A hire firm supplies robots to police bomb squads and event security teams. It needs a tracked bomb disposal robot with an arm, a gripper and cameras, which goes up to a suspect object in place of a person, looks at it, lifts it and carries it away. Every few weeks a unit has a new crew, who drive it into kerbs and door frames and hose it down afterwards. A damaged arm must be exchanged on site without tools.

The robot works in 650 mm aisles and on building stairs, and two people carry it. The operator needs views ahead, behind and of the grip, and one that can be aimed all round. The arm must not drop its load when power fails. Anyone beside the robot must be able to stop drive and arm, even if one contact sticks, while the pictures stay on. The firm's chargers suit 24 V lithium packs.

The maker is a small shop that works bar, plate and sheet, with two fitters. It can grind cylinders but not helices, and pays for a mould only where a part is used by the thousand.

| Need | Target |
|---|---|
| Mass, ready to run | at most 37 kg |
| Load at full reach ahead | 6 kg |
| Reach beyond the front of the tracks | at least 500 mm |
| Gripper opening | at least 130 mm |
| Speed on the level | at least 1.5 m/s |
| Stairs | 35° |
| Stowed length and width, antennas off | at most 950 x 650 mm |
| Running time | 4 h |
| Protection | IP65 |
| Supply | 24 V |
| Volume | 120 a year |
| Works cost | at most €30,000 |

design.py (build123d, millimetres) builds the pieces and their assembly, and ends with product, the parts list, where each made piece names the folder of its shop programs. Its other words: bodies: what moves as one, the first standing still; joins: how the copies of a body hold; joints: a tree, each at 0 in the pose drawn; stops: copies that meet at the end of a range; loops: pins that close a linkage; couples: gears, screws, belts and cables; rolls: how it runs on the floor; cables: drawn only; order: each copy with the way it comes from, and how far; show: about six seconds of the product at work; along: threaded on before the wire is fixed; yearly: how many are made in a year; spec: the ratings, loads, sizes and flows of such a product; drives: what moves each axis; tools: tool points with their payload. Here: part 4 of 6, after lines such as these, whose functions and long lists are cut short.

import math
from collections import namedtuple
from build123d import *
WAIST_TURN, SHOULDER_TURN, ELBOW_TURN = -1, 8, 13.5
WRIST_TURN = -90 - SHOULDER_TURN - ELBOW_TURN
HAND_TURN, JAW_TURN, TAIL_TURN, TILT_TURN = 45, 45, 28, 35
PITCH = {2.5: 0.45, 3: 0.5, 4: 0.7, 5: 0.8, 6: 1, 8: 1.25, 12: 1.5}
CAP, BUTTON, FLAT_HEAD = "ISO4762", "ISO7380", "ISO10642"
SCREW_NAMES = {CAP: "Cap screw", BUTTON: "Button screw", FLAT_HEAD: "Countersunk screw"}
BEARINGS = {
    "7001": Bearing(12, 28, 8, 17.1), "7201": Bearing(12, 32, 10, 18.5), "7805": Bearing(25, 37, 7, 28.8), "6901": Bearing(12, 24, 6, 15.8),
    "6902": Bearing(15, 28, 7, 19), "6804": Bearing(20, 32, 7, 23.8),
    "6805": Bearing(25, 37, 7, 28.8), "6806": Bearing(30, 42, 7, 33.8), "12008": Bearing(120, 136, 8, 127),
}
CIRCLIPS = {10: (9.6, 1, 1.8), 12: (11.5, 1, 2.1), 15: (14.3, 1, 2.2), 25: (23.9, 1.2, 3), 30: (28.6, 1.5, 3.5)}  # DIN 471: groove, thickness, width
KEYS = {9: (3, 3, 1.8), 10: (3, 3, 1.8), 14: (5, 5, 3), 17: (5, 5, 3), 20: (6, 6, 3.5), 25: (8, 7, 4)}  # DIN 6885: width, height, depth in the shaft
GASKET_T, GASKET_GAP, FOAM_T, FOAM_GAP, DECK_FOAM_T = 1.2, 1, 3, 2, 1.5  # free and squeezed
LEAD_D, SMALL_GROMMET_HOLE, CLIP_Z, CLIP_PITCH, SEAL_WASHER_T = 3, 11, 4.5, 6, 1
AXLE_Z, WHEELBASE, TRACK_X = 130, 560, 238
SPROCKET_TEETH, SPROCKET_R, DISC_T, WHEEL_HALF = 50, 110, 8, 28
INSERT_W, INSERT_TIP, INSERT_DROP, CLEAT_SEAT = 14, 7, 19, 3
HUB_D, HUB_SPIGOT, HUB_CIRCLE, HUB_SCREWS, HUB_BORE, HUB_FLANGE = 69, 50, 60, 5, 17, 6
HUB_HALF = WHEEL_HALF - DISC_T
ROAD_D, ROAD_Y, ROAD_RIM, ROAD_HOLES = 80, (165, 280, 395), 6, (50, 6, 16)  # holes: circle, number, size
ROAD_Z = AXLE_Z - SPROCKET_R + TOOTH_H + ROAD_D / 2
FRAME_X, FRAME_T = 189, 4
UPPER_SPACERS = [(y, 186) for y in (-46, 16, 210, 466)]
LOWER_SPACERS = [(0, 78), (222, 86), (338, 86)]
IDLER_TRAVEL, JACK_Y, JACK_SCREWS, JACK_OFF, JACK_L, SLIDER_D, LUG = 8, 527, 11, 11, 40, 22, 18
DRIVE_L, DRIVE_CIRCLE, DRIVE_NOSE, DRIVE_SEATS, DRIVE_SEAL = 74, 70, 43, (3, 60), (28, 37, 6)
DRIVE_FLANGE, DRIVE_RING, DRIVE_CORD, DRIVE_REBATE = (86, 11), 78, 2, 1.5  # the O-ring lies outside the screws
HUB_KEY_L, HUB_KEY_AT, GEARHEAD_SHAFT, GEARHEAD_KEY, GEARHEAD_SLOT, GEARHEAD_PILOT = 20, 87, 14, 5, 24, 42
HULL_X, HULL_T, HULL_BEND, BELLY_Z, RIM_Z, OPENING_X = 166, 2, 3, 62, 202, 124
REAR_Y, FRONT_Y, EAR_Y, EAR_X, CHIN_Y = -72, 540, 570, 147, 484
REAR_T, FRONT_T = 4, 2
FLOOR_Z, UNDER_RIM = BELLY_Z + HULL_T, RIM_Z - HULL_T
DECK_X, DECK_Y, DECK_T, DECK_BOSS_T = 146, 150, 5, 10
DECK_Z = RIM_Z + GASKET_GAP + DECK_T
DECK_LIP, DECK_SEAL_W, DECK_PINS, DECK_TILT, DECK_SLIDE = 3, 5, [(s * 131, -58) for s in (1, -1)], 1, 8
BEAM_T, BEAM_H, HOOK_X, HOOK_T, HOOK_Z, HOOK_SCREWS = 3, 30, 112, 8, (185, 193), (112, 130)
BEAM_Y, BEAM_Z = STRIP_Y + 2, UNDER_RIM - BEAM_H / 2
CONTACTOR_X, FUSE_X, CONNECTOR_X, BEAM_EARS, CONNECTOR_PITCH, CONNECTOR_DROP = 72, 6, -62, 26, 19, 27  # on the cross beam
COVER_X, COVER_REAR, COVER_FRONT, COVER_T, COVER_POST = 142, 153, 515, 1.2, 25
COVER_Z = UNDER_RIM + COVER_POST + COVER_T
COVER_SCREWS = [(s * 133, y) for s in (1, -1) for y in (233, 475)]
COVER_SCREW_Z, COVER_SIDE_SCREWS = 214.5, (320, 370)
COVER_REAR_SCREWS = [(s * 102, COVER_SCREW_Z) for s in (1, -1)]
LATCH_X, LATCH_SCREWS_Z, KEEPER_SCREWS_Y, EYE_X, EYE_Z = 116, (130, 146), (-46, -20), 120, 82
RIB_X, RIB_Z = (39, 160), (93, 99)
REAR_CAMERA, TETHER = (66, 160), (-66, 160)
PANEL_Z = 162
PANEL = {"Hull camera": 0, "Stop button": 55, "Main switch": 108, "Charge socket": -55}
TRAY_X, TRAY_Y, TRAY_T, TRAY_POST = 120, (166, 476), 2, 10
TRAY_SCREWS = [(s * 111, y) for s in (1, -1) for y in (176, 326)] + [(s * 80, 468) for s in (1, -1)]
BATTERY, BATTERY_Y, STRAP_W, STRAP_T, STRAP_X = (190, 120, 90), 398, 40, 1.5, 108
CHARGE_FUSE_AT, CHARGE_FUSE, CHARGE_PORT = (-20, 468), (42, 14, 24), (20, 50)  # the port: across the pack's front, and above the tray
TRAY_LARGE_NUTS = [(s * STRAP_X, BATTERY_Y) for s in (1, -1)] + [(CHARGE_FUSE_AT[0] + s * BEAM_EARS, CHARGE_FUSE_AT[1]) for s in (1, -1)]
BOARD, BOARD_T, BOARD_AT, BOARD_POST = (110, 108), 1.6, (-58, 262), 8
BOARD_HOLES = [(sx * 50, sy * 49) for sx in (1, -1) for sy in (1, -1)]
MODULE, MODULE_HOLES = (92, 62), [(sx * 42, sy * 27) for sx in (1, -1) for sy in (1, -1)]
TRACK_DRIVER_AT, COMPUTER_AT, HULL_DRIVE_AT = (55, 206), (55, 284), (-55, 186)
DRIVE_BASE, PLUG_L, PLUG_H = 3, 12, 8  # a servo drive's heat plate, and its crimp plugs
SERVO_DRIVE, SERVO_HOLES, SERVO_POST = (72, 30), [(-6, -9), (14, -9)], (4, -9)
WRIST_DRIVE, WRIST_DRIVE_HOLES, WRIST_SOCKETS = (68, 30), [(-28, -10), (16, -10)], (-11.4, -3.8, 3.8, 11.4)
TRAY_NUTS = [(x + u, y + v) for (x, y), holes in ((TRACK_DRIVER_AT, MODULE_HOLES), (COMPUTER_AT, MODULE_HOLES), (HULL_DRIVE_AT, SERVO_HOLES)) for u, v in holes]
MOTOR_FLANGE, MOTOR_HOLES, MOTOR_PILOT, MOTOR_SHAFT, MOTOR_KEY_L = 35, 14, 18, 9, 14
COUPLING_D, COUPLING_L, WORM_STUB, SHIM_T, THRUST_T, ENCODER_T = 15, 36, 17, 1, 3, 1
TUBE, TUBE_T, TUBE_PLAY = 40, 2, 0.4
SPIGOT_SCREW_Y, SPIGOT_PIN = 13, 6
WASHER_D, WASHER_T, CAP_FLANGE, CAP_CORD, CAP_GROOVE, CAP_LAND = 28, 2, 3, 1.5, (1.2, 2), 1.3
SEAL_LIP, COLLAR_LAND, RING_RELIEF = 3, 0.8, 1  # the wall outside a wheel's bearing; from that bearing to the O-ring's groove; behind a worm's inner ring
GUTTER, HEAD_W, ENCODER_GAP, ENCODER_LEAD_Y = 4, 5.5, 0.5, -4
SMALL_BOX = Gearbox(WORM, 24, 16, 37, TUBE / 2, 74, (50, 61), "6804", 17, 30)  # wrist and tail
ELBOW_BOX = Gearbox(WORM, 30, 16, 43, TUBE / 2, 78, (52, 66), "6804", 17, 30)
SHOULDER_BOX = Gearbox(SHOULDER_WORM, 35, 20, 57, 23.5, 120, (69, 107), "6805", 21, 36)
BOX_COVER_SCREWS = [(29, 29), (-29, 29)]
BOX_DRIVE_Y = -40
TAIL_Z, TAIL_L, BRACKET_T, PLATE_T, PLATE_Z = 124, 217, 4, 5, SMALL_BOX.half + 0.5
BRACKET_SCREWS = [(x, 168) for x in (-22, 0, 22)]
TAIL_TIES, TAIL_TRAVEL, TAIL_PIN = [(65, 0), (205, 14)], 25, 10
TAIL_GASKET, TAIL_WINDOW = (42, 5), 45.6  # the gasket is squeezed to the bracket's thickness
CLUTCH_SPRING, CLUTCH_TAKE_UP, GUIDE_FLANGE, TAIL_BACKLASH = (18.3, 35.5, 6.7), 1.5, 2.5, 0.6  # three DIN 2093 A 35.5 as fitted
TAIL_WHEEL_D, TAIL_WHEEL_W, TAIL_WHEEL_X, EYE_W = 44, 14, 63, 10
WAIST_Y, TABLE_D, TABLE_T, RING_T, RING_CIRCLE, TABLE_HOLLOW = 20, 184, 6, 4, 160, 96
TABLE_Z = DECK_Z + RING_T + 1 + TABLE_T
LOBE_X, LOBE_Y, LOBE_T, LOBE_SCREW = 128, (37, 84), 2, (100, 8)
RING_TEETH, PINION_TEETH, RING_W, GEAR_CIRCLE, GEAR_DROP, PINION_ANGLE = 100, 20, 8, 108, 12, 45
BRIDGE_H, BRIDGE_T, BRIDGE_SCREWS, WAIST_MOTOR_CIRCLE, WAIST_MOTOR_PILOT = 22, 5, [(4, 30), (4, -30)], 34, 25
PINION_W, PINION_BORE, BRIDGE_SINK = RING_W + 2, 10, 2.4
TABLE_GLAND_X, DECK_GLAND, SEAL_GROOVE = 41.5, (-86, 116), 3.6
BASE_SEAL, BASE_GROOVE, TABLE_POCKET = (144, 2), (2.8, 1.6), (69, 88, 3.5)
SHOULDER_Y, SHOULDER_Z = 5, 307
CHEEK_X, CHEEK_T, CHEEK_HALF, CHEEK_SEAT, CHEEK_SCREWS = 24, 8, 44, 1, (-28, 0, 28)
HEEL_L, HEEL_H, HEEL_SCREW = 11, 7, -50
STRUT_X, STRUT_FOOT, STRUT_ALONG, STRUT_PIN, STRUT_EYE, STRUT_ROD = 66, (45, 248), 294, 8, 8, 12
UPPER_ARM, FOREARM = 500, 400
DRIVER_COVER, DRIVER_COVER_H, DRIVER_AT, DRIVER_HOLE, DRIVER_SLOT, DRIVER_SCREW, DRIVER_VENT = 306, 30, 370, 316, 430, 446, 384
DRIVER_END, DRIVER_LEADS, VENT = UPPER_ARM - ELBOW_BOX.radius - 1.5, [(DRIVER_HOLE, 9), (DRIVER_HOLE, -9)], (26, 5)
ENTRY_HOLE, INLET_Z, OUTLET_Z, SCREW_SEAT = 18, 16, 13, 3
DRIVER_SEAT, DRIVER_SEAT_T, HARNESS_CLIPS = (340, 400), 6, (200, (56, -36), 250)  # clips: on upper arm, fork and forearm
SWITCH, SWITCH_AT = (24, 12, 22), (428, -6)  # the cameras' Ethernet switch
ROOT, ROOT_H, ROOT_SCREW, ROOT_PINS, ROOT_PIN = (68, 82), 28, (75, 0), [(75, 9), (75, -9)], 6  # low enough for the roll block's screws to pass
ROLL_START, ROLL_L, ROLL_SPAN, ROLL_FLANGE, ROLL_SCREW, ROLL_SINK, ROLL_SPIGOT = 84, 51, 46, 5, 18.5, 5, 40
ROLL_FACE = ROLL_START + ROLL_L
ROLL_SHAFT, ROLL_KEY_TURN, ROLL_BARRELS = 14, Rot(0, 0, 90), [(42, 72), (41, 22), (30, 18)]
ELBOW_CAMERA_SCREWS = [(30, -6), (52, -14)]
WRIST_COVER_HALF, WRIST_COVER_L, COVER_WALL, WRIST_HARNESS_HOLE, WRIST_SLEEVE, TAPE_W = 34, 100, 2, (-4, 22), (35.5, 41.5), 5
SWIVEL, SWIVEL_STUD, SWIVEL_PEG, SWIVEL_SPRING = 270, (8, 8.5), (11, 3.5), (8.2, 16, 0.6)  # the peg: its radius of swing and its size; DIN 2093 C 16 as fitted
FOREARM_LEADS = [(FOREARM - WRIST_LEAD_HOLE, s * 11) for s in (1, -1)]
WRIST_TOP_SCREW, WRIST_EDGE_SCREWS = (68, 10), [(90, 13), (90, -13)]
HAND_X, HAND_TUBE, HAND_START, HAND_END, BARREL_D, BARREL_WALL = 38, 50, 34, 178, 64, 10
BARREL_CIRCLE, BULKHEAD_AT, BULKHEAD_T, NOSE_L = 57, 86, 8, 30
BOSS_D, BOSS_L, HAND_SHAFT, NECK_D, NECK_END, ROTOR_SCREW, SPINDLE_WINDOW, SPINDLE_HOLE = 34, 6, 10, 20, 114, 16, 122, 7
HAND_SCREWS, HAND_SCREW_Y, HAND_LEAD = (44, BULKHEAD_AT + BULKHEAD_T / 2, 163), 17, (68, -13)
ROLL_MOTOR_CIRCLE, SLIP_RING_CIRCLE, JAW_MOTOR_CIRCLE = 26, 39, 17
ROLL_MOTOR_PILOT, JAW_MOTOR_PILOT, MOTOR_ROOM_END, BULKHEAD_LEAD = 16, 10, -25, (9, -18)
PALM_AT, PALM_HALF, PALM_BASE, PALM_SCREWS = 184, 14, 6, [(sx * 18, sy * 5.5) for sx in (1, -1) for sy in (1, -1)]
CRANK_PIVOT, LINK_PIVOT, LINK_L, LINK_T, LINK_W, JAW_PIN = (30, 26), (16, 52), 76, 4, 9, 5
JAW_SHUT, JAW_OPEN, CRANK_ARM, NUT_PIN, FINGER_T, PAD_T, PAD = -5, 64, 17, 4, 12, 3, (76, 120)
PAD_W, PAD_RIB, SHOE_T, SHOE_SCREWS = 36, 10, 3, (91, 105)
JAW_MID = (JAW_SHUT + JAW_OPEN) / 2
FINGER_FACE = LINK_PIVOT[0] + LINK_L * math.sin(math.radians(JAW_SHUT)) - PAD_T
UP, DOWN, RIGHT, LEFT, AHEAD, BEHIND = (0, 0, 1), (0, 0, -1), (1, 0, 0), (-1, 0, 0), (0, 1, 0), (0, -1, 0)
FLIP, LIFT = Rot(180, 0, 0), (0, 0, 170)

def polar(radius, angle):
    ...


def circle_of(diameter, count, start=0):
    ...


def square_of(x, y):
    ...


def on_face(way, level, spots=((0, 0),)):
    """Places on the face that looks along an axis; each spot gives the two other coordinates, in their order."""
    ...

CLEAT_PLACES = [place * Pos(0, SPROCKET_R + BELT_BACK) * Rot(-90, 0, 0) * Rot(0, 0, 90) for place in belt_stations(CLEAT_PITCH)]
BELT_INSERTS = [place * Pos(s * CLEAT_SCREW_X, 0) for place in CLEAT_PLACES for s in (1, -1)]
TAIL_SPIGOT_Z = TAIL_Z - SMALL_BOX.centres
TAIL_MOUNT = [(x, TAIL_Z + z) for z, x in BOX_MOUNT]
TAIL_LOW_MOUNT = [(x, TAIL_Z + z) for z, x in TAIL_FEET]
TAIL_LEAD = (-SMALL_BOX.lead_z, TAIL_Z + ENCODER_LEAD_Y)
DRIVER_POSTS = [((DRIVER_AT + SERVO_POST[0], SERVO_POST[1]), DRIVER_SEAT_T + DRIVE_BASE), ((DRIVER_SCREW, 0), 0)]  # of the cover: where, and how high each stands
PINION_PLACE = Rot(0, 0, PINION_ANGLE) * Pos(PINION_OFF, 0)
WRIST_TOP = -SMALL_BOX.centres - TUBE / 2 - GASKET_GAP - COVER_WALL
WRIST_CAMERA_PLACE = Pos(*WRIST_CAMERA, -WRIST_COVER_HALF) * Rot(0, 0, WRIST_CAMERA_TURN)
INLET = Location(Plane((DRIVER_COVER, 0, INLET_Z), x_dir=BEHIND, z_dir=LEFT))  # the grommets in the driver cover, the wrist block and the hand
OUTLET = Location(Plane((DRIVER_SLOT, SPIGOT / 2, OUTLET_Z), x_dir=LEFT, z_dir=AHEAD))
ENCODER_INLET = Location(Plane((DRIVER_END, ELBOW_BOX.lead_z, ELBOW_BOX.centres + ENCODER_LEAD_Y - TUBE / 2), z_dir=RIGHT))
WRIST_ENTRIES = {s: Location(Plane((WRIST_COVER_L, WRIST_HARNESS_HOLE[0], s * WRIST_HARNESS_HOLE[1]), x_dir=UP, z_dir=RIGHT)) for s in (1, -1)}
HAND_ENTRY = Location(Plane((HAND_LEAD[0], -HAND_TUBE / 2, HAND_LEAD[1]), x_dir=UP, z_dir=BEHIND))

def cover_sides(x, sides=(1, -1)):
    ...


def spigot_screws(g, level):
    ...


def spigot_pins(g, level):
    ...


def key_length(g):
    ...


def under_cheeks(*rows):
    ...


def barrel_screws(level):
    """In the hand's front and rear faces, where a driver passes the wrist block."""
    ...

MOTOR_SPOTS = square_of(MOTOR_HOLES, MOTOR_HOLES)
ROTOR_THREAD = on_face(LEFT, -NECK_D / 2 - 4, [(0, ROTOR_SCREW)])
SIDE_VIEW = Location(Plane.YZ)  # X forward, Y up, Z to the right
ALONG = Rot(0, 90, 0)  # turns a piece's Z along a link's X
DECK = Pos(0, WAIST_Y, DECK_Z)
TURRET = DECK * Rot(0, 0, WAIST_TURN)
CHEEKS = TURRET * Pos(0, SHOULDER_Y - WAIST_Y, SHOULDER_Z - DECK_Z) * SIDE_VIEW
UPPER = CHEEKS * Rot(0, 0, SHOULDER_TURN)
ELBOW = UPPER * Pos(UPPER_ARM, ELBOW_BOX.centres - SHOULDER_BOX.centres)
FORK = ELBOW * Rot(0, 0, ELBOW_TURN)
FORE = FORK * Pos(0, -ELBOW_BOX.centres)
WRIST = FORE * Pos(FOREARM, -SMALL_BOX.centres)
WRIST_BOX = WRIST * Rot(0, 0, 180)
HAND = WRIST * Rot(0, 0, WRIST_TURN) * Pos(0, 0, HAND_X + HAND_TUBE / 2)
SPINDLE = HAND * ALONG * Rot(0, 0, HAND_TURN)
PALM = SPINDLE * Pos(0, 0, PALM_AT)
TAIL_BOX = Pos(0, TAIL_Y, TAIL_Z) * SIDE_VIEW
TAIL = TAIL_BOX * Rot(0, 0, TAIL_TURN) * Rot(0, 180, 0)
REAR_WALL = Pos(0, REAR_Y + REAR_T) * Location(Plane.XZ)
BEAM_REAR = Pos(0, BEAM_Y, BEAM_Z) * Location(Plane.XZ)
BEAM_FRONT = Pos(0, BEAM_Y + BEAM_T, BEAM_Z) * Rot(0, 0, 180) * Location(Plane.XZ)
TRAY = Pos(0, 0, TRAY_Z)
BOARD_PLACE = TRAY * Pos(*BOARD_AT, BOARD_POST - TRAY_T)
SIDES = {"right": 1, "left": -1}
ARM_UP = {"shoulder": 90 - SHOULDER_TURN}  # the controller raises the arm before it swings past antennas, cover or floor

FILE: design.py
def point(frame, *at):
    return [round(c, 3) for c in (frame * Pos(*at)).position]


def heading(frame, way):
    return [round(c, 5) for c in ((frame * Pos(*way)).position - frame.position).normalized()]


def outward(s, x, y, z):
    """On the right (s = 1) or left side, with Z pointing away from the hull."""
    return Location(Plane((s * x, y, z), x_dir=AHEAD, z_dir=(s, 0, 0)))


def moved(frame, places):
    return [frame * place for place in places]


def both_faces(level, spots=((0, 0),)):
    return on_face(UP, level, spots) + on_face(DOWN, -level, spots)


# ================================================================ where each copy goes, on which link, and in what order
PLACES, BODIES, JOINS, JOINTS, COUPLES, LOOPS, DRIVES, STOPS = {}, {"hull": []}, [], [], [], [], [], []


def copy_of(piece, body, place):
    PLACES.setdefault(piece, []).append(place)
    name = f"{piece}-{len(PLACES[piece])}"
    BODIES.setdefault(body, []).append(name)
    return name


def joint(name, on, moves, frame, way=UP, kind="hinge", **more):
    JOINTS.append({"name": name, "type": kind, "on": on, "moves": moves, "at": point(frame, 0, 0, 0), "axis": heading(frame, way), **more})


def drive(name, motor, rated, peak, speed, brake=True):
    DRIVES.append({"joint": name, "by": list(motor), "rated": rated, "peak": peak, "speed": speed, "brake": brake})


class Bench(list):
    """The steps that build one group. Ways are given in the coordinates of the place."""

    def put(self, piece, body, places, way=UP, travel=60, join=None, via=(), **how):
        """via: the further moves, in the robot's coordinates, of what is reached through the hull's opening."""
        names, steps = [], {}
        for place in places if isinstance(places, list) else [places]:
            names.append(copy_of(piece, body, place))
            steps.setdefault(tuple(heading(place, way)), []).append(names[-1])
            if join:
                JOINS.append([names[-1], *join])
        for towards, copies in steps.items():
            straight = {"path": [[travel * c for c in towards], *map(list, via)]} if via else {"from": list(towards), "travel": travel}
            self.append({"put": copies, **(how or straight)})
        return names if isinstance(places, list) else names[0]

    def screws(self, kind, d, length, body, places, via=()):
        return self.put(f"{SCREW_NAMES[kind]} M{d}x{length}", body, places, travel=length + (2 if via else 30), via=via)

    def unit(self, fixed, moving, place, way=UP, travel=60, shift=Location(), **how):
        """Both parts of a bought unit, each as (piece, body)."""
        names = copy_of(*fixed, place), copy_of(*moving, place * shift)
        self.append({"put": list(names), **(how or {"from": heading(place, way), "travel": travel})})
        return names

    def bearing(self, size, outer, inner, place, way=UP, travel=60):
        return self.unit((f"Bearing {size} outer ring", outer), (f"Bearing {size} inner ring", inner), place, way, travel)

    def fit(self, name, bench, frame, *path, **how):
        """A group that was built aside; path: its straight moves, from its place outward."""
        moves = [[round(Vector(move).length * c, 3) for c in heading(frame, move)] for move in path]
        way = {"path": moves} if len(moves) > 1 else {"from": heading(frame, path[0]), "travel": Vector(path[0]).length}
        self.extend([{"group": name, "steps": bench}, {"put": [f"@{name}"], **way, **how}])

    def sealing_washers(self, d, places, via=(), body="hull"):
        """Shut screw holes; gives the places on top of them."""
        self.put(f"Sealing washer M{d}", body, places, travel=12 if via else 30, via=via)
        return [place * Pos(0, 0, SEAL_WASHER_T) for place in places]

    def end_screws(self, body, places):
        self.put("End washer", body, places)
        self.screws(BUTTON, 6, 10, body, [place * Pos(0, 0, WASHER_T) for place in places])

    def collars(self, piece, seal, body, places):
        """Each goes into a gearbox's mouth with its greased O-ring."""
        for place in places:
            bench = Bench()
            name = bench.put(piece, body, place)
            bench.put(seal, body, place * Pos(0, 0, COLLAR_LAND + CAP_GROOVE[1] / 2), DOWN, 20)
            self.fit(name.lower(), bench, place, (0, 0, 60))

    def pin_tube(self, g, frame, body, tube):
        """Two dowels carry the moment from a gear case's spigot into the tube, and four screws hold its walls."""
        self.put(f"Dowel {SPIGOT_PIN}x{TUBE}", body, moved(frame, spigot_pins(g, -TUBE / 2)), join=(tube, "press"))
        self.screws(BUTTON, 5, 8, body, moved(frame, spigot_screws(g, TUBE / 2)))


def press(*pairs):
    JOINS.extend([*pair, "press"] for pair in pairs)


def squeezed(free, gap):
    """Sinks a gasket half of its squeeze into the face that it lies on."""
    return Pos(0, 0, (gap - free) / 2)


def build_wheel(g, place, body, wheel_piece, shaft_piece, encoder, slips):
    """The worm wheel on its shaft. One that slips sits between two cones, and the encoder's ring on the one that keeps its place."""
    steps = Bench()
    shaft = steps.put(shaft_piece, body, place)
    if not slips:
        steps.put(f"Key {KEYS[g.race.bore][0]}x{key_length(g)}", body, [place, place * Rot(0, 0, 180)], RIGHT, join=(shaft, "press"))
    wheel = steps.put(wheel_piece, body, place, DOWN)
    hub = steps.put("Clutch cone", body, place * FLIP) if slips else wheel
    steps.put(f"{encoder} ring", body, place * Pos(0, 0, -g.width / 2 - ENCODER_T), DOWN, join=(hub, "glue"))
    return steps, shaft, wheel


def build_gearbox(name, g, frame, turn, fixed, output, pieces, slips=False):
    """A worm gear with its gearmotor. turn: the wheel's angle in the case; pieces: case, cap, wheel, shaft, encoder, motor."""
    case_piece, cap_piece, wheel_piece, shaft_piece, encoder, motor_piece = pieces
    steps, worm_steps, cap_steps, body, w = Bench(), Bench(), Bench(), f"{name} worm", g.worm
    line, spin = frame * Pos(0, -g.centres) * ALONG * Rot(0, 0, 90), Rot(0, 0, -g.teeth * turn)
    case = steps.put(case_piece, fixed, frame)
    flip, side = (FLIP, frame * Rot(0, 180, 0)) if slips else (Location(), frame)  # the tail's cap is on the other side
    lower = steps.bearing(g.bearing, fixed, output, side * Pos(0, 0, -g.outer))
    steps.put(f"{encoder} head", fixed, frame * flip * Pos(0, 0, -GUTTER - g.inner), join=(case, "glue"))
    near = steps.bearing(w.bearing, fixed, body, line * Pos(0, 0, w.span), DOWN, 110)
    wheel_steps, shaft, wheel = build_wheel(g, frame * Rot(0, 0, turn - 90) * flip, output, wheel_piece, shaft_piece, encoder, slips)
    steps.fit(f"{name} wheel", wheel_steps, side, (0, 0, 70))
    cap = cap_steps.put(cap_piece, fixed, side)
    cap_steps.put(f"{cap_piece.split()[0]} cap seal", fixed, side * Pos(0, 0, g.seal_z), DOWN, 20)
    upper = cap_steps.bearing(g.bearing, fixed, output, side * Pos(0, 0, g.inner), DOWN)
    steps.fit(f"{name} cap", cap_steps, side, (0, 0, 60))
    steps.screws(FLAT_HEAD, 2.5, 8, fixed, moved(side, on_face(UP, g.half, g.cap_screws)))
    worm = worm_steps.put(w.name, body, line * spin)
    worm_steps.put(f"Key 3x{MOTOR_KEY_L}", body, line * spin * Pos(0, 0, w.end - WORM_STUB / 2), RIGHT, join=(worm, "press"))
    steps.fit(body, worm_steps, line, (0, 0, w.back - w.end - 20), lead=round(w.lead, 4), at=point(line, 0, 0, 0))  # it is screwed through the wheel's throat
    far = steps.bearing(w.bearing, fixed, body, line * Pos(0, 0, -w.span) * FLIP)
    back = line * Pos(0, 0, w.back) * FLIP
    steps.put(f"{w.name} shim", fixed, back * Pos(0, 0, -SHIM_T))
    steps.put(f"{w.name} plate", fixed, back)
    steps.screws(FLAT_HEAD, w.screw, 10, fixed, moved(back, on_face(UP, THRUST_T, square_of(*w.holes))))
    steps.put("Worm coupling", body, line * spin * Pos(0, 0, w.end - WORM_STUB))
    face = line * Pos(0, 0, g.face) * FLIP
    motor = steps.unit((motor_piece, fixed), (f"{motor_piece} shaft", body), face, DOWN, shift=spin.inverse())
    steps.screws(CAP, 3, 10, fixed, moved(face, on_face(DOWN, -4, MOTOR_SPOTS)))
    press((lower[0], case), (upper[0], cap), (far[1], worm), (near[1], worm))
    if not slips:
        press((lower[1], shaft), (upper[1], shaft))
    joint(body, fixed, body, line)
    return steps, motor, [worm, wheel]


def follow_worm(name, pair, ratio):
    COUPLES.append({"follows": f"{name} worm", "drive": name, "ratio": ratio, "between": pair})


def build_hull(steps):
    tub = steps.put("Tub", "hull", Location())
    rear = steps.put("Rear wall", "hull", REAR_WALL, join=(tub, "weld"))  # TIG, watertight
    steps.put("Rear rib", "hull", [REAR_WALL * Pos(s * sum(RIB_X) / 2, sum(RIB_Z) / 2, REAR_T) for s in (1, -1)], join=(rear, "weld"))
    beam = steps.put("Cross beam", "hull", Pos(0, BEAM_Y + BEAM_T) * Location(Plane.XZ), DOWN, 460, join=(tub, "weld"))
    wall = steps.put("Front wall", "hull", Location(), AHEAD, 120, join=(tub, "weld"))
    cross = steps.put("Cross strip", "hull", Location(), join=(tub, "weld"))
    JOINS.append([cross, beam, "weld"])
    JOINS.append([steps.put("Front strip", "hull", Pos(0, 0, UNDER_RIM), join=(tub, "weld")), wall, "weld"])
    steps.put("Tray post", "hull", on_face(BEHIND, COVER_REAR + COVER_T + TRAY_POST, COVER_REAR_SCREWS), DOWN, 20, join=(cross, "press"))
    steps.put("Cover post", "hull", on_face(UP, UNDER_RIM, COVER_SCREWS), join=(tub, "press"))
    steps.put("Tray post", "hull", on_face(UP, BELLY_Z, TRAY_SCREWS), DOWN, join=(tub, "press"))
    for s in (1, -1):
        inside = COVER_X - COVER_T - TRAY_POST
        lug = steps.put("Cover lug", "hull", Location(Plane((s * inside, sum(COVER_SIDE_SCREWS) / 2, COVER_SCREW_Z), x_dir=(0, s, 0), z_dir=(s, 0, 0))), AHEAD, join=(tub, "weld"))
        steps.put("Tray post", "hull", cover_sides(inside, [s]), DOWN, 20, join=(lug, "press"))
        spacers = [outward(s, HULL_X, y, z) for y, z in UPPER_SPACERS + LOWER_SPACERS]
        steps.put("Frame spacer", "hull", spacers)
        via = [(-s * 60, 0, 0), LIFT]
        steps.screws(BUTTON, 6, 12, "hull", steps.sealing_washers(6, [place * Pos(0, 0, -HULL_T) * FLIP for place in spacers], via), via)
    eyes = [REAR_WALL * Pos(s * EYE_X, EYE_Z) for s in (1, -1)]
    steps.put("Eye bolt", "hull", [place * Pos(0, 0, REAR_T) * Rot(0, 0, turn) for place, turn in zip(eyes, (0, 60))])
    for s, place in zip((1, -1), eyes):
        via = [(-s * 30, 0, 0), LIFT]
        steps.put("Lock nut M6", "hull", steps.sealing_washers(6, [place * FLIP], via), travel=20, via=via)
    panel = [(piece, REAR_WALL * Pos(*spot, REAR_T), REAR_T) for piece, spot in (("Hull camera", REAR_CAMERA), ("Tether socket", TETHER))]
    panel += [(piece, Location(Plane((x, FRONT_Y, PANEL_Z), x_dir=RIGHT, z_dir=AHEAD)), FRONT_T) for piece, x in PANEL.items()]
    for piece, place, thickness in panel:
        if piece == "Main switch":
            shoulder, via = place * Pos(0, 0, -thickness - GASKET_GAP), [(-30, 0, 0), LIFT]
            steps.put("Panel seal", "hull", shoulder, DOWN, via=via)
            steps.put(piece, "hull", shoulder, DOWN, 80, via=via)
            steps.put("Panel nut", "hull", place)
            continue
        steps.put("Panel seal", "hull", place)
        steps.put(piece, "hull", place)
        steps.put("Panel nut", "hull", place * Pos(0, 0, -thickness) * FLIP)


def build_tail(steps):
    g = SMALL_BOX
    tail, motor, pair = build_gearbox("tail", g, TAIL_BOX, TAIL_TURN, "hull", "tail",
                                      ("Tail case", "Small gear cap", "Tail worm wheel", "Tail shaft", "Encoder", "Tail gearmotor"), slips=True)
    tail.collars("Shaft collar", "Collar seal", "tail", moved(TAIL, both_faces(g.outer)))
    bars = [tail.put("Tail bar", "tail", TAIL * Pos(0, 0, PLATE_Z))]
    tail.put("Tail tie", "tail", [TAIL * Pos(*spot) for spot in TAIL_TIES], DOWN)
    tail.screws(BUTTON, 5, 12, "tail", moved(TAIL, on_face(UP, PLATE_Z + PLATE_T, TAIL_TIES)))
    pin, axle = TAIL * Pos(*TAIL_TIES[0]), TAIL * Pos(TAIL_L, 0)
    tail.put("Strut spacer", "tail", pin * Pos(0, 0, EYE_W / 2 + 0.1), DOWN)
    tail.unit(("Tail strut rod", "tail"), ("Tail strut", "tail tip"), pin * ALONG, RIGHT, shift=Pos(0, 0, TAIL_L - TAIL_TIES[0][0]))
    tail.put("Strut spacer", "tail", pin * FLIP * Pos(0, 0, EYE_W / 2 + 0.1))
    bars.append(tail.put("Tail bar", "tail", TAIL * Pos(0, 0, -PLATE_Z - PLATE_T), DOWN))
    tail.screws(BUTTON, 5, 12, "tail", moved(TAIL, on_face(DOWN, -PLATE_Z - PLATE_T, TAIL_TIES)))
    left, right = moved(TAIL, both_faces(PLATE_Z + PLATE_T))
    tail.end_screws("tail", [left * Pos(0, 0, CLUTCH_TAKE_UP)])
    # the springs pull the shaft's cone into the wheel; they stand on bar, collar, inner ring and the other cone, none of which has to move
    tail.put("Clutch washer", "tail", right)
    tail.put("Clutch spring", "tail", right * Pos(0, 0, WASHER_T))
    tail.put("Spring guide", "tail", right * Pos(0, 0, WASHER_T))
    tail.screws(CAP, 6, 16, "tail", [right * Pos(0, 0, WASHER_T + CLUTCH_SPRING[2] + GUIDE_FLANGE - 6)])  # it sets the torque once the cones are run in
    tail.put("Strut spacer", "tail tip", moved(axle, both_faces(EYE_W / 2 + 0.1)), BEHIND)
    shaft = tail.put("Tail axle", "tail tip", axle, travel=170)
    tail.put("Axle sleeve", "tail tip", moved(axle, both_faces(PLATE_Z + PLATE_T + 0.2)), travel=70)
    for side, end in zip(("left", "right"), moved(axle, both_faces(TAIL_WHEEL_X))):
        tail.put("Tail wheel", f"{side} tail wheel", end)
        tail.put("Circlip 10", "tail tip", end * Pos(0, 0, TAIL_WHEEL_W / 2 + 0.25), join=(shaft, "snap"))
        joint(f"{side} tail wheel", "tail tip", f"{side} tail wheel", end)
    tail.put("Tail gasket", "hull", REAR_WALL * Pos(0, TAIL_SPIGOT_Z, REAR_T) * squeezed(TAIL_GASKET[1], BRACKET_T), DOWN, 180)
    steps.put("Tail bracket", "hull", REAR_WALL * Pos(0, 0, REAR_T))
    steps.screws(BUTTON, 5, 16, "hull", moved(REAR_WALL, on_face(UP, REAR_T + BRACKET_T, BRACKET_SCREWS)))
    steps.put("Lock nut M5", "hull", steps.sealing_washers(5, moved(REAR_WALL, on_face(DOWN, 0, BRACKET_SCREWS))), travel=20)
    steps.put("Lead bush", "hull", moved(REAR_WALL, on_face(DOWN, 0, [TAIL_LEAD])), travel=20, join=("Rear wall-1", "press"))
    steps.fit("tail", tail, TAIL_BOX, (-190, 0, 0))
    steps.screws(CAP, 5, 16, "hull", steps.sealing_washers(5, moved(REAR_WALL, on_face(DOWN, 0, TAIL_MOUNT))))
    steps.screws(CAP, 6, 20, "hull", steps.sealing_washers(6, moved(REAR_WALL, on_face(DOWN, 0, TAIL_LOW_MOUNT))), [(0, 6, 0), LIFT])
    joint("tail", "hull", "tail", TAIL, range=[TAIL_TURN - 45, TAIL_TURN + 90])
    joint("tail tip", "tail", "tail tip", axle, RIGHT, "slide", range=[-TAIL_TRAVEL, 0], holds_by="load")  # the gas spring holds it out, and a knock from behind drives it in
    follow_worm("tail", pair, g.teeth)
    drive("tail", motor, 55, 60, 20)
    return [{"joint": "tail tip", "at": at, "between": [shaft, bars[0]]} for at in (-TAIL_TRAVEL, 0)]


def build_track_wheel(steps, hub_piece, body, centre):
    hub = steps.put(hub_piece, body, centre)
    discs = [steps.put("Sprocket disc", body, centre * Pos(0, 0, z), way) for z, way in ((HUB_HALF, UP), (-WHEEL_HALF, DOWN))]
    steps.screws(BUTTON, 5, 16, body, moved(centre, both_faces(WHEEL_HALF, circle_of(HUB_CIRCLE, HUB_SCREWS))))
    return hub, discs


def mount_on_axle(steps, wheel_steps, name, size, wheel, axle, centre):
    """Presses both bearings into a wheel, and keeps it on its stub axle by a circlip."""
    race = BEARINGS[size]
    for place in moved(centre, both_faces(WHEEL_HALF - race.width)):
        press((wheel_steps.bearing(size, name, "hull", place)[0], wheel))
    steps.fit(name, wheel_steps, centre, (0, 0, 90))
    steps.put(f"Circlip {race.bore}", "hull", centre * Pos(0, 0, WHEEL_HALF + 0.05), join=(axle, "snap"))
    joint(name, "hull", name, Pos(centre.position), LEFT)


def build_track(steps, side, s):
    body, wall, centre = f"{side} sprocket", outward(s, HULL_X, 0, AXLE_Z), outward(s, TRACK_X, 0, AXLE_Z)
    housing_steps, frame_steps, sprocket_steps, idler_steps = (Bench() for _ in range(4))
    housing = housing_steps.put("Drive housing", "hull", wall)
    rings = [housing_steps.bearing("6805", "hull", body, wall * Pos(0, 0, z), way) for z, way in zip(DRIVE_SEATS, (DOWN, UP))]
    shaft = housing_steps.put("Drive shaft", body, wall, travel=90)
    housing_steps.put("Circlip 25", body, wall * Pos(0, 0, DRIVE_SEATS[0] - CIRCLIPS[25][1] - 0.05), DOWN, join=(shaft, "snap"))
    housing_steps.put("Shaft seal", "hull", wall * Pos(0, 0, DRIVE_L - DRIVE_SEAL[2]), travel=80, join=(housing, "press"))
    housing_steps.put("Flange seal", "hull", wall * Pos(0, 0, DRIVE_REBATE / 2), DOWN, 20)
    housing_steps.put(f"Key 5x{HUB_KEY_L}", body, wall * Pos(0, 0, HUB_KEY_AT), RIGHT, join=(shaft, "press"))
    press(*((outer, housing) for outer, _ in rings), *((inner, shaft) for _, inner in rings))
    face = wall * Pos(0, 0, -HULL_T)
    motor = steps.unit(("Track gearmotor", "hull"), ("Track gearmotor shaft", body), face)
    steps[-1] = {"put": list(motor), "path": [[-s * 30, 0, 0], [0, 300, 0], [-s * 45, 0, 0], [0, 0, 140]]}
    steps.fit(f"{side} drive", housing_steps, wall, (0, 0, 60))
    steps.screws(CAP, 5, 14, "hull", moved(face, on_face(DOWN, -6, circle_of(DRIVE_CIRCLE, 4, 45))), via=[(-s * 142, 0, 0), LIFT])

    def outside(y, z):
        return outward(s, FRAME_X + FRAME_T, y, z)

    frame_steps.put("Side frame", "hull", Pos(s * (FRAME_X + FRAME_T / 2) - FRAME_T / 2, 0) * SIDE_VIEW)
    axles = frame_steps.put("Road axle", "hull", [outside(y, ROAD_Z) for y in ROAD_Y])
    frame_steps.end_screws("hull", [outward(s, FRAME_X, y, ROAD_Z) * FLIP for y in ROAD_Y])
    slider, jack = outward(s, HULL_X, WHEELBASE, AXLE_Z), outward(s, FRAME_X, JACK_Y, AXLE_Z) * FLIP
    frame_steps.put("Jack block", "hull", jack)
    frame_steps.screws(BUTTON, 4, 12, "hull", [outside(JACK_Y, AXLE_Z + k * JACK_SCREWS) for k in (1, -1)])
    frame_steps.put("Thin nut", "hull", jack * on_face(LEFT, -6, [(0, JACK_OFF)])[0])
    frame_steps.put("Jack screw", "hull", moved(jack, on_face(LEFT, WHEELBASE - SLIDER_D / 2 - JACK_Y - JACK_L, [(0, JACK_OFF)])))
    ties = circle_of(DRIVE_CIRCLE, 4)
    steps.put("Housing spacer", "hull", moved(wall, on_face(UP, DRIVE_FLANGE[1], ties)), travel=100)
    steps.fit(f"{side} frame", frame_steps, wall, (0, 0, 120))
    steps.screws(BUTTON, 5, 25, "hull", moved(wall, on_face(UP, FRAME_X + FRAME_T - HULL_X, ties)))
    steps.screws(BUTTON, 6, 12, "hull", [outside(y, z) for y, z in UPPER_SPACERS + LOWER_SPACERS])
    steps.put("Idler slider", "hull", slider, RIGHT)
    idler_axle = steps.put("Idler axle", "hull", outside(WHEELBASE, AXLE_Z))
    lug = slider * Pos(0, 0, -HULL_T) * FLIP
    steps.put("Large washer", "hull", lug)
    steps.screws(BUTTON, 8, 40, "hull", [lug * Pos(0, 0, 1.6)])

    for k, (y, axle) in enumerate(zip(ROAD_Y, axles), 1):
        name, wheel_steps, place = f"{side} road wheel {k}", Bench(), outward(s, TRACK_X, y, ROAD_Z)
        mount_on_axle(steps, wheel_steps, name, "6901", wheel_steps.put("Road wheel", name, place), axle, place)
    front = outward(s, TRACK_X, WHEELBASE, AXLE_Z)
    hub, idler = build_track_wheel(idler_steps, "Idler hub", f"{side} idler", front)
    mount_on_axle(steps, idler_steps, f"{side} idler", "6902", hub, idler_axle, front)
    _, sprocket = build_track_wheel(sprocket_steps, "Drive hub", body, centre)
    steps.fit(body, sprocket_steps, centre, (0, 0, 90))
    steps.end_screws(body, [centre * Pos(0, 0, WHEEL_HALF)])
    track = Pos(s * TRACK_X, 0, AXLE_Z) * SIDE_VIEW
    belt = steps.put("Track belt", "hull", track, (0, 0, s), 80)
    # each insert is moulded into its cleat, and the two go on as one
    inserts, cleats = (steps.put(piece, "hull", moved(track, CLEAT_PLACES)) for piece in ("Cleat insert", "Cleat"))
    JOINS.extend([*pair, "overmould"] for pair in zip(cleats, inserts))
    steps.screws(BUTTON, 5, 8, "hull", [track * place * Pos(0, 0, CLEAT_SEAT) for place in BELT_INSERTS])
    joint(f"{side} track", "hull", body, Pos(centre.position), LEFT)
    COUPLES.extend({"follows": f"{side} idler", "drive": f"{side} track", "between": list(discs), "belt": belt} for discs in zip(idler, sprocket))
    drive(f"{side} track", motor, 18, 30, 1000)


def mount_servo_drive(steps, body, place, piece="Servo drive", holes=SERVO_HOLES):
    steps.put(piece, body, place)
    steps.screws(CAP, 3, 8, body, moved(place, on_face(UP, DRIVE_BASE, holes)))


def build_electrics(steps):
    bench, board = Bench(), BOARD_PLACE
    tray = bench.put("Tray", "hull", TRAY)
    bench.put("Board post", "hull", moved(board, on_face(UP, -BOARD_POST, BOARD_HOLES)), DOWN, join=(tray, "press"))
    bench.put("Clinch nut", "hull", moved(TRAY, on_face(DOWN, -TRAY_T, TRAY_LARGE_NUTS)), join=(tray, "press"))
    bench.put("Small clinch nut", "hull", moved(TRAY, on_face(DOWN, -TRAY_T, TRAY_NUTS)), join=(tray, "press"))
    bench.put("Power board", "hull", board)
    bench.screws(CAP, 3, 6, "hull", moved(board, on_face(UP, BOARD_T, BOARD_HOLES)))
    for piece, at in (("Track driver", TRACK_DRIVER_AT), ("Computer", COMPUTER_AT)):
        bench.put(piece, "hull", TRAY * Pos(*at))
        bench.screws(CAP, 3, 8, "hull", moved(TRAY * Pos(*at), on_face(UP, 3, MODULE_HOLES)))
    mount_servo_drive(bench, "hull", TRAY * Pos(*HULL_DRIVE_AT))
    bench.put("Charge fuse", "hull", TRAY * Pos(*CHARGE_FUSE_AT))
    bench.screws(BUTTON, 4, 8, "hull", moved(TRAY * Pos(*CHARGE_FUSE_AT), on_face(UP, 3, [(BEAM_EARS, 0), (-BEAM_EARS, 0)])))
    steps.fit("tray", bench, TRAY, (0, 0, 170))
    steps.screws(BUTTON, 4, 8, "hull", moved(TRAY, on_face(UP, 0, TRAY_SCREWS)))
    for piece, place in (("Contactor", Pos(CONTACTOR_X, 0) * BEAM_FRONT), ("Track fuse", Pos(FUSE_X, 0) * BEAM_FRONT), ("Deck connector", Pos(CONNECTOR_X, 0) * BEAM_REAR)):
        steps.put(piece, "hull", place, travel=30, via=[LIFT])
        steps.screws(BUTTON, 4, 8, "hull", moved(place, on_face(UP, 3, [(BEAM_EARS, 0), (-BEAM_EARS, 0)])))
    steps.put("Battery", "hull", TRAY * Pos(0, BATTERY_Y), travel=170)
    steps.put("Battery strap", "hull", TRAY * Pos(0, BATTERY_Y), travel=170)
    steps.screws(CAP, 4, 8, "hull", moved(TRAY, on_face(UP, STRAP_T, [(s * STRAP_X, BATTERY_Y) for s in (1, -1)])))


def build_cover():
    steps, x, front, rear = Bench(), COVER_X - COVER_T, COVER_FRONT - COVER_T, COVER_REAR + COVER_T
    cover = steps.put("Cover", "hull", Location())
    for k, corner in enumerate(((x, front), (-x, front), (-x, rear), (x, rear))):
        steps.put("Corner sealant", "hull", Pos(*corner, COVER_Z - COVER_T) * Rot(0, 0, 90 * k), join=(cover, "glue"), in_place="poured")
    return steps

def nut_level(angle):
    return CRANK_PIVOT[1] + CRANK_ARM * math.tan(math.radians(angle - JAW_MID))


def build_finger(body, place):
    steps, face = Bench(), place * Pos(SHOE_T - FINGER_FACE, 0) * Rot(0, -90, 0)
    steps.put("Finger", body, place)
    shoe = steps.put("Finger shoe", body, face, travel=20)
    steps.screws(FLAT_HEAD, 3, 8, body, moved(face, on_face(UP, SHOE_T, [(0, y) for y in SHOE_SCREWS])))
    steps.put("Finger pad", body, moved(face, on_face(UP, SHOE_T, [(0, PAD[0] + PAD_RIB / 2), (0, PAD[1] - PAD_RIB / 2)])), travel=20, join=(shoe, "glue"))
    return steps


def build_gripper(steps):
    palm_steps, linkage, plane = Bench(), Bench(), PALM * Rot(90, 0, 0)
    palm = palm_steps.put("Palm", "palm", PALM)
    motor = palm_steps.unit(("Jaw gearmotor", "palm"), ("Jaw screw", "jaw screw"), PALM, DOWN)
    palm_steps.screws(FLAT_HEAD, 2.5, 12, "palm", moved(PALM, on_face(UP, PALM_BASE, circle_of(JAW_MOTOR_CIRCLE, 2))))
    steps.fit("palm", palm_steps, PALM, (0, 0, 80))
    steps.screws(FLAT_HEAD, 3, 10, "palm", moved(PALM, on_face(UP, PALM_BASE, PALM_SCREWS)))
    level, swing = nut_level(JAW_TURN), Rot(0, 0, -JAW_TURN)
    jaw_nut = linkage.put("Jaw nut", "jaw nut", PALM * Pos(0, 0, level))
    hinges = []
    for side, frame in (("far", plane), ("near", plane * Rot(0, 180, 0))):
        pin = frame * Pos(CRANK_PIVOT[0] - CRANK_ARM, level)
        linkage.put("Dowel 4x20", "jaw nut", pin * Pos(0, 0, -10), join=(jaw_nut, "press"))
        tip = frame * Pos(*LINK_PIVOT) * Pos(*polar(LINK_L, 90 - JAW_TURN))
        for piece, body, pivot in (("Jaw crank", f"{side} crank", CRANK_PIVOT), ("Jaw link", f"{side} link", LINK_PIVOT)):
            place = frame * Pos(*pivot) * swing
            plates = [linkage.put(piece, body, place * Pos(0, 0, z), way) for z, way in ((FINGER_T / 2 + 0.1, UP), (-FINGER_T / 2 - 0.1 - LINK_T, DOWN))]
            if piece == "Jaw crank":
                linkage.fit(f"{side} finger", build_finger(f"{side} finger", tip), tip, (0, 60, 0))
            dowel = linkage.put("Dowel 5x20", body, place * Pos(0, LINK_L, -10))
            press(*((dowel, plate) for plate in plates))
            joint(body, "palm", body, place)
            hinges.append(frame * Pos(*pivot, -PALM_HALF))
        joint(f"{side} finger", f"{side} link", f"{side} finger", tip)
        LOOPS.append({"between": [f"{side} finger", f"{side} crank"], "at": point(frame * Pos(*CRANK_PIVOT) * swing, 0, LINK_L, 0), "axis": heading(frame, UP)})
        LOOPS.append({"between": [f"{side} crank", "jaw nut"], "type": "slot", "at": point(pin, 0, 0, 0), "axis": heading(frame, UP), "along": heading(frame * Rot(0, 0, JAW_MID - JAW_TURN), RIGHT)})
    steps.fit("linkage", linkage, PALM, (0, 0, 70))
    steps.put("Dowel 5x28", "palm", hinges, join=(palm, "press"))
    joint("jaws", "palm", "jaw nut", PALM * Pos(0, 0, level), kind="slide", range=[round(nut_level(a) - level, 2) for a in (JAW_SHUT + 0.05, JAW_OPEN)])
    joint("jaw screw", "palm", "jaw screw", PALM)
    COUPLES.append({"follows": "jaw screw", "drive": "jaws", "ratio": -360 / PITCH[8], "between": [motor[1], jaw_nut]})
    drive("jaws", motor, 1400, 2000, 2.8, brake=False)


def build_hand():
    """Motor, slip ring, spindle and gripper are joined and plugged in the open; the tube then slides over them."""
    steps, lower, neck_steps, sleeve_steps, axis = Bench(), Bench(), Bench(), Bench(), HAND * ALONG
    face, ring, turn = axis * Pos(0, 0, BULKHEAD_AT), axis * Pos(0, 0, BULKHEAD_AT + BULKHEAD_T), Rot(0, 0, HAND_TURN)
    wall = steps.put("Bulkhead", "hand", face)
    steps.put("Lead bush", "hand", moved(face, on_face(DOWN, 0, [BULKHEAD_LEAD])), join=(wall, "press"))
    motor = steps.unit(("Hand gearmotor", "hand"), ("Hand gearmotor shaft", "palm"), face, DOWN, shift=turn)
    steps.screws(FLAT_HEAD, 3, 12, "hand", moved(ring, on_face(UP, 0, circle_of(ROLL_MOTOR_CIRCLE, 4, 45))))
    steps.unit(("Slip ring", "hand"), ("Slip ring rotor", "palm"), ring, shift=turn)
    steps.screws(CAP, 3, 8, "hand", moved(ring, on_face(UP, 3, circle_of(SLIP_RING_CIRCLE, 2))))
    nose = lower.put("Nose block", "hand", axis * Pos(0, 0, HAND_END - NOSE_L))
    rings = [bench.bearing("6806", "hand", "palm", axis * Pos(0, 0, z), way, 70)
             for bench, z, way in ((neck_steps, HAND_END - NOSE_L, DOWN), (lower, HAND_END - BEARINGS["6806"].width, UP))]
    spindle = lower.put("Hand spindle", "palm", SPINDLE, travel=100)  # a tube through the empty seat backs the inner ring on the flange's side
    lower.extend(neck_steps)  # the neck's bearing is pressed by both rings at once, with the flange and the block's corners backed
    lower.put("Circlip 30", "palm", axis * Pos(0, 0, HAND_END - NOSE_L - 1.55), DOWN, 70, join=(spindle, "snap"))
    lower.put("Spindle bush", "palm", moved(SPINDLE, on_face(AHEAD, BEARINGS["6806"].journal / 2, [(0, SPINDLE_WINDOW)])), travel=20, join=(spindle, "press"))
    build_gripper(lower)
    steps.fit("hand spindle", lower, axis, (0, 0, 40))
    steps.put("Set screw", "palm", moved(ring * turn, ROTOR_THREAD), travel=30)
    tube = sleeve_steps.put("Hand tube", "hand", HAND)
    sleeve_steps.put("Tube grommet", "hand", HAND * HAND_ENTRY, travel=20, join=(tube, "snap"))
    steps.fit("hand tube", sleeve_steps, axis, (0, 0, -220))
    steps.screws(BUTTON, 4, 8, "hand", moved(HAND, both_faces(HAND_TUBE / 2, [(x, s * HAND_SCREW_Y) for x in HAND_SCREWS[1:] for s in (1, -1)])))
    press(*((outer, nose) for outer, _ in rings), *((inner, spindle) for _, inner in rings))
    joint("wrist roll", "hand", "palm", PALM)
    drive("wrist roll", motor, 10, 12, 60)
    return steps


def build_wrist_camera(steps, cover):
    """It is aimed by hand, at the jaws for a pick-up or ahead for driving with the arm folded. A disc spring draws it on a rubber washer, which also seals the stud."""
    outside = WRIST_BOX * WRIST_CAMERA_PLACE
    back, inside = outside * Pos(0, 0, -GASKET_GAP), outside * Pos(0, 0, COVER_WALL)
    washer = steps.put("Friction washer", "forearm", back, DOWN, join=(cover, "glue"))
    camera = steps.put("Wrist camera", "wrist camera", back, DOWN)
    steps.put("Swivel spring", "wrist camera", inside)
    steps.put("Swivel nut", "wrist camera", inside * Pos(0, 0, SWIVEL_SPRING[2]))
    joint("wrist camera", "forearm", "wrist camera", outside, range=[0, SWIVEL], holds_by=[washer, camera])
    STOPS.extend({"joint": "wrist camera", "at": at, "between": [camera, cover]} for at in (0, SWIVEL))


def build_wrist_block(steps, tube):
    g = SMALL_BOX
    steps.put("Forearm tape", "forearm", FORE * Pos(FOREARM - WRIST_COVER_L, 0) * ALONG, join=(tube, "glue"), in_place="wound")
    for s, flip in ((1, Location()), (-1, FLIP)):
        mount_servo_drive(steps, "forearm", WRIST_BOX * Pos(0, BOX_DRIVE_Y, s * g.half) * flip, "Wrist drive", [(x, s * y) for x, y in WRIST_DRIVE_HOLES])
    left, right = Bench(), Bench()
    cover = left.put("Left wrist cover", "forearm", WRIST_BOX)
    left.put("Wrist grommet", "forearm", WRIST_BOX * WRIST_ENTRIES[-1], travel=20, join=(cover, "snap"))
    build_wrist_camera(left, cover)
    left.put("Wrist gasket", "forearm", WRIST_BOX * Pos(0, 0, -GASKET_GAP / 2), join=(cover, "glue"))  # self-adhesive
    steps.fit("left wrist cover", left, WRIST_BOX, (0, 0, -60))
    cover = right.put("Right wrist cover", "forearm", WRIST_BOX)
    right.put("Tube grommet", "forearm", WRIST_BOX * WRIST_ENTRIES[1], travel=20, join=(cover, "snap"))
    right.put("Sleeve gasket", "forearm", WRIST_BOX * Pos(0, 0, g.half + GASKET_GAP) * FLIP, join=(cover, "glue"))
    steps.fit("right wrist cover", right, WRIST_BOX, (0, 0, 60))
    for kind, d, length, places in ((CAP, 3, 10, both_faces(g.half + SCREW_SEAT, BOX_COVER_SCREWS)), (BUTTON, 4, 12, on_face(BEHIND, WRIST_TOP, [WRIST_TOP_SCREW])),
                                    (BUTTON, 3, 8, on_face(BEHIND, WRIST_TOP, WRIST_EDGE_SCREWS))):
        steps.screws(kind, d, length, "forearm", steps.sealing_washers(d, moved(WRIST_BOX, places), body="forearm"))


def build_forearm():
    steps, g, axis = Bench(), SMALL_BOX, FORE * ALONG
    block_place, tube_steps = axis * Pos(0, 0, ROLL_START), Bench()
    plug = steps.put("Roll block", "forearm", block_place)
    rings = [steps.bearing("7805", "forearm", "fork", place, DOWN) for place in (block_place, block_place * Pos(0, 0, ROLL_SPAN) * FLIP)]
    root = steps.put("Forearm root", "fork", axis, DOWN)
    steps.put("Circlip 25", "fork", block_place * Pos(0, 0, ROLL_SPAN + 0.05), join=(root, "snap"))  # shims behind it take up the end play
    motor = steps.unit(("Roll gearmotor", "forearm"), ("Roll gearmotor shaft", "fork"), axis * Pos(0, 0, ROLL_FACE) * FLIP, DOWN, shift=ROLL_KEY_TURN.inverse())
    housing = tube_steps.put("Roll housing", "forearm", axis)
    tube = tube_steps.put("Forearm tube", "forearm", FORE, RIGHT, join=(housing, "glue"))  # structural epoxy
    steps.fit("forearm tube", tube_steps, axis, (0, 0, 130))
    steps.screws(CAP, 5, 60, "forearm", moved(block_place, on_face(DOWN, ROLL_SINK, square_of(ROLL_SCREW, ROLL_SCREW))))
    press(*((outer, plug) for outer, _ in rings), *((inner, root) for _, inner in rings))
    joint("forearm roll", "fork", "forearm", block_place, range=[-150, 150])
    drive("forearm roll", motor, 35, 45, 30)
    wrist, motor, pair = build_gearbox("wrist pitch", g, WRIST_BOX, WRIST_TURN, "forearm", "hand",
                                       ("Small gear case", "Small gear cap", "Small worm wheel", "Wrist shaft", "Encoder", "Wrist gearmotor"))
    steps.fit("wrist gear", wrist, FORE, (140, 0, 0))
    steps.pin_tube(g, WRIST_BOX, "forearm", tube)
    steps.put("Small grommet", "forearm", moved(FORE, on_face(BEHIND, -TUBE / 2, FOREARM_LEADS)), travel=20, join=(tube, "snap"))
    steps.put("Twin clip", "forearm", FORE * Pos(HARNESS_CLIPS[2], -11, -TUBE / 2) * FLIP, join=(tube, "glue"))
    steps.collars("Shaft collar", "Collar seal", "hand", moved(WRIST, on_face(DOWN, -g.outer)))
    steps.end_screws("hand", moved(WRIST, on_face(DOWN, -PLATE_Z)))
    steps.collars("Wrist collar", "Collar seal", "hand", moved(WRIST, on_face(UP, g.outer)))
    build_wrist_block(steps, tube)
    steps.put("Hand barrel", "hand", HAND)
    steps.end_screws("hand", [WRIST * Pos(0, 0, HAND_X - BOSS_L + BARREL_WALL)])
    steps.fit("hand", build_hand(), HAND, (100, 0, 0))
    steps.screws(BUTTON, 4, 8, "hand", moved(HAND, barrel_screws(HAND_TUBE / 2)))
    steps.put("Barrel cap", "hand", HAND * Pos(0, 0, HAND_TUBE / 2))
    steps.screws(FLAT_HEAD, 2.5, 8, "hand", moved(HAND, on_face(UP, HAND_TUBE / 2 + 3, circle_of(BARREL_CIRCLE, 3, 60))))
    joint("wrist pitch", "forearm", "hand", WRIST, range=[-180 - WRIST_TURN, 100 - WRIST_TURN], after=ARM_UP)
    follow_worm("wrist pitch", pair, -g.teeth)
    drive("wrist pitch", motor, 30, 40, 15)
    return steps


def build_gas_springs(steps):
    foot = CHEEKS * Pos(STRUT_FOOT[0] - SHOULDER_Y, STRUT_FOOT[1] - SHOULDER_Z)
    cross = UPPER * Pos(STRUT_ALONG, -SHOULDER_BOX.centres)
    steps.put("Strut stud", "turret", moved(foot, both_faces(CHEEK_X + CHEEK_T)))
    steps.put("Strut rod", "upper arm", cross, travel=120)
    steps.put("Strut sleeve", "upper arm", moved(cross, both_faces(TUBE / 2)), travel=70)
    for side, s in SIDES.items():
        low, high = (Vector(*point(frame, 0, 0, s * STRUT_X)) for frame in (foot, cross))
        place = Location(Plane(low, x_dir=heading(foot, (0, 0, s)), z_dir=high - low))
        steps.unit(("Gas spring rod", f"{side} gas rod"), ("Gas spring", f"{side} gas spring"), place, RIGHT, shift=Pos(0, 0, (high - low).length))
        joint(f"{side} gas rod", "turret", f"{side} gas rod", place, RIGHT)
        joint(f"{side} gas spring", f"{side} gas rod", f"{side} gas spring", place * Pos(0, 0, 120), kind="slide")
        LOOPS.append({"between": [f"{side} gas spring", "upper arm"], "at": point(Pos(high), 0, 0, 0), "axis": heading(foot, UP)})
    for body, frame in (("turret", foot), ("upper arm", cross)):
        ends = moved(frame, both_faces(STRUT_X + STRUT_EYE / 2 + 0.2))
        steps.put("Washer", body, ends)
        steps.put("Dome nut", body, [place * Pos(0, 0, 1.6) for place in ends])


def build_driver_cover(top):
    steps = Bench()
    cover = steps.put("Driver cover", "upper arm", top)
    steps.put("Vent membrane", "upper arm", top * Pos(DRIVER_VENT, 0, DRIVER_COVER_H - 2 - COVER_WALL), DOWN, join=(cover, "glue"))
    for piece, place in (("Inlet grommet", INLET), ("Outlet grommet", OUTLET), ("Lead grommet", ENCODER_INLET)):
        steps.put(piece, "upper arm", top * place, travel=20, join=(cover, "snap"))
    return steps


def build_arm():
    g, elbow_frame = SHOULDER_BOX, ELBOW * Rot(0, 180, 0)
    steps, motor, pair = build_gearbox("shoulder", g, UPPER, -SHOULDER_TURN, "upper arm", "turret",
                                       ("Shoulder case", "Shoulder cap", "Shoulder worm wheel", "Shoulder shaft", "Shoulder encoder", "Shoulder gearmotor"))
    joint("shoulder", "turret", "upper arm", UPPER, range=[-SHOULDER_TURN, 180 - SHOULDER_TURN])
    follow_worm("shoulder", pair, g.teeth)
    drive("shoulder", motor, 135, 200, 9)
    tube = UPPER * Pos(0, -g.centres)
    link = steps.put("Upper arm tube", "upper arm", tube, RIGHT, 160)
    elbow, motor, pair = build_gearbox("elbow", ELBOW_BOX, elbow_frame, -ELBOW_TURN, "upper arm", "fork",
                                       ("Elbow case", "Elbow cap", "Elbow worm wheel", "Fork shaft", "Encoder", "Elbow gearmotor"))
    joint("elbow", "upper arm", "fork", ELBOW, range=[-85 - ELBOW_TURN, 174 - ELBOW_TURN], after=ARM_UP)
    follow_worm("elbow", pair, ELBOW_BOX.teeth)
    drive("elbow", motor, 70, 100, 16)
    steps.fit("elbow gear", elbow, UPPER, (150, 0, 0))
    steps.pin_tube(g, UPPER, "upper arm", link)
    steps.pin_tube(ELBOW_BOX, elbow_frame, "upper arm", link)
    top = tube * Pos(0, TUBE / 2) * Rot(-90, 0, 0)
    steps.put("Small grommet", "upper arm", [top * Pos(*spot) for spot in DRIVER_LEADS], travel=20, join=(link, "snap"))
    steps.put("Cable clip", "upper arm", [tube * Pos(HARNESS_CLIPS[0], 4) * flip * Pos(0, 0, TUBE / 2) for flip in (Location(), FLIP)], join=(link, "glue"))
    steps.put("Driver seat", "upper arm", top, join=(link, "glue"))
    mount_servo_drive(steps, "upper arm", top * Pos(DRIVER_AT, 0, DRIVER_SEAT_T))
    steps.put("Camera switch", "upper arm", top * Pos(*SWITCH_AT), join=(link, "glue"))
    steps.put("Driver gasket", "upper arm", top, join=(link, "glue"))  # self-adhesive
    steps.fit("driver cover", build_driver_cover(top), top, (0, 0, 60))
    for (spot, foot), length in zip(DRIVER_POSTS, (12, 10)):
        steps.screws(CAP, 3, length, "upper arm", steps.sealing_washers(3, [top * Pos(*spot, foot + SCREW_SEAT)], body="upper arm"))
    steps.collars("Shaft collar", "Collar seal", "fork", moved(FORK, both_faces(ELBOW_BOX.outer)))
    plates = [steps.put("Fork plate", "fork", FORK * Pos(0, 0, z), way) for z, way in ((PLATE_Z, UP), (-PLATE_Z - PLATE_T, DOWN))]
    steps.end_screws("fork", moved(FORK, both_faces(PLATE_Z + PLATE_T)))
    steps.fit("forearm", build_forearm(), FORE, (70, 0, 0))
    steps.put(f"Dowel {ROOT_PIN}x50", "fork", moved(FORE, on_face(UP, -25, ROOT_PINS)), join=(plates[0], "press"))
    steps.screws(BUTTON, 5, 12, "fork", moved(FORE, both_faces(PLATE_Z + PLATE_T, [ROOT_SCREW])))
    camera = FORK * Pos(0, 0, -PLATE_Z - PLATE_T)
    steps.put("Twin clip", "fork", camera * Pos(*HARNESS_CLIPS[1]) * FLIP, join=(plates[1], "glue"))
    steps.put("Elbow camera", "fork", camera, DOWN)
    steps.screws(BUTTON, 3, 8, "fork", moved(camera, on_face(DOWN, -3, ELBOW_CAMERA_SCREWS)))
    steps.collars("Shoulder collar", "Shoulder collar seal", "turret", moved(CHEEKS, both_faces(g.outer)))
    for z, way in ((CHEEK_X, UP), (-CHEEK_X - CHEEK_T, DOWN)):
        steps.put("Shoulder cheek", "turret", CHEEKS * Pos(0, 0, z), way)
    steps.end_screws("turret", moved(CHEEKS, both_faces(CHEEK_X + CHEEK_T)))
    build_gas_springs(steps)
    return steps


def build_deck():
    steps, table_steps, motor_steps, width = Bench(), Bench(), Bench(), BEARINGS["12008"].width
    deck = steps.put("Deck", "hull", DECK)
    steps.put("Dowel 6x8", "hull", on_face(DOWN, DECK_Z, DECK_PINS), join=(deck, "press"))
    steps.put("Base seal", "hull", DECK * Pos(0, 0, -BASE_GROOVE[1] / 2))
    rings = steps.bearing("12008", "hull", "turret", DECK * Pos(0, 0, -width))
    JOINS.append([rings[0], deck, "glue"])  # retaining compound fills the seat's play
    steps.put("Base ring", "hull", DECK)
    steps.screws(FLAT_HEAD, 4, 12, "hull", moved(DECK, on_face(UP, RING_T, circle_of(RING_CIRCLE, 8, 22.5))))
    steps.screws(BUTTON, 4, 8, "hull", moved(DECK, on_face(UP, LOBE_T, [LOBE_SCREW])))
    table = table_steps.put("Turntable", "turret", TURRET)
    table_steps.put("Turntable seal", "turret", TURRET * Pos(0, 0, SEAL_GROOVE / 2), DOWN)
    table_steps.put("Gland", "turret", moved(TURRET, on_face(UP, TABLE_Z - DECK_Z, [(-TABLE_GLAND_X, 0), (TABLE_GLAND_X, 0)])))
    steps.fit("turntable", table_steps, DECK, (0, 0, 40))
    gear = steps.put("Ring gear", "turret", TURRET * Pos(0, 0, -width), DOWN)
    steps.screws(CAP, 5, 20, "turret", moved(TURRET, on_face(DOWN, -width - GEAR_DROP, circle_of(GEAR_CIRCLE, 8, 22.5))))
    press((rings[1], table))
    face, ratio = DECK * PINION_PLACE * Pos(0, 0, -DECK_BOSS_T - BRIDGE_H), -RING_TEETH / PINION_TEETH
    spin = Rot(0, 0, ratio * WAIST_TURN)
    motor_steps.put("Motor bridge", "hull", face)
    motor = motor_steps.unit(("Turntable gearmotor", "hull"), ("Turntable gearmotor shaft", "pinion"), face, DOWN, shift=spin)
    motor_steps.screws(FLAT_HEAD, 4, 10, "hull", moved(face, on_face(UP, BRIDGE_T, circle_of(WAIST_MOTOR_CIRCLE, 4, 45))))
    pinion = motor_steps.put("Pinion", "pinion", face * spin * Pos(0, 0, 9))
    motor_steps.put("Circlip 10", "pinion", face * spin * Pos(0, 0, 19.05), join=(motor[1], "snap"))
    steps.fit("turntable motor", motor_steps, face, (80, 0, 0))
    steps.screws(CAP, 4, 25, "hull", moved(face, on_face(DOWN, BRIDGE_SINK, BRIDGE_SCREWS)))
    steps.put("Gland", "hull", Pos(*DECK_GLAND, DECK_Z))
    for s in (1, -1):
        steps.put("Deck hook", "hull", Pos(s * HOOK_X - HOOK_T / 2, 0) * SIDE_VIEW, BEHIND)
        steps.screws(CAP, 4, 22, "hull", on_face(DOWN, HOOK_Z[0], [(s * HOOK_X, y) for y in HOOK_SCREWS]))
        steps.put("Latch keeper", "hull", Pos(s * LATCH_X, 0, DECK_Z))
        steps.screws(FLAT_HEAD, 4, 8, "hull", on_face(UP, DECK_Z + 3, [(s * LATCH_X, y) for y in KEEPER_SCREWS_Y]))
    steps.fit("arm", build_arm(), DECK, (0, 0, 60))
    cheeks = moved(TURRET, on_face(DOWN, TABLE_Z - TABLE_T - DECK_Z, under_cheeks(*CHEEK_SCREWS)))
    steps.screws(CAP, 5, 16, "turret", steps.sealing_washers(5, cheeks, body="turret"))
    steps.screws(BUTTON, 4, 12, "turret", moved(TURRET, on_face(UP, TABLE_Z - CHEEK_SEAT + HEEL_H - DECK_Z, under_cheeks(HEEL_SCREW))))
    joint("turntable", "hull", "turret", DECK, range=[-170 - WAIST_TURN, 170 - WAIST_TURN], after=ARM_UP)
    joint("pinion", "hull", "pinion", face)
    COUPLES.append({"follows": "pinion", "drive": "turntable", "ratio": ratio, "between": [pinion, gear]})
    drive("turntable", motor, 45, 70, 30)
    return steps
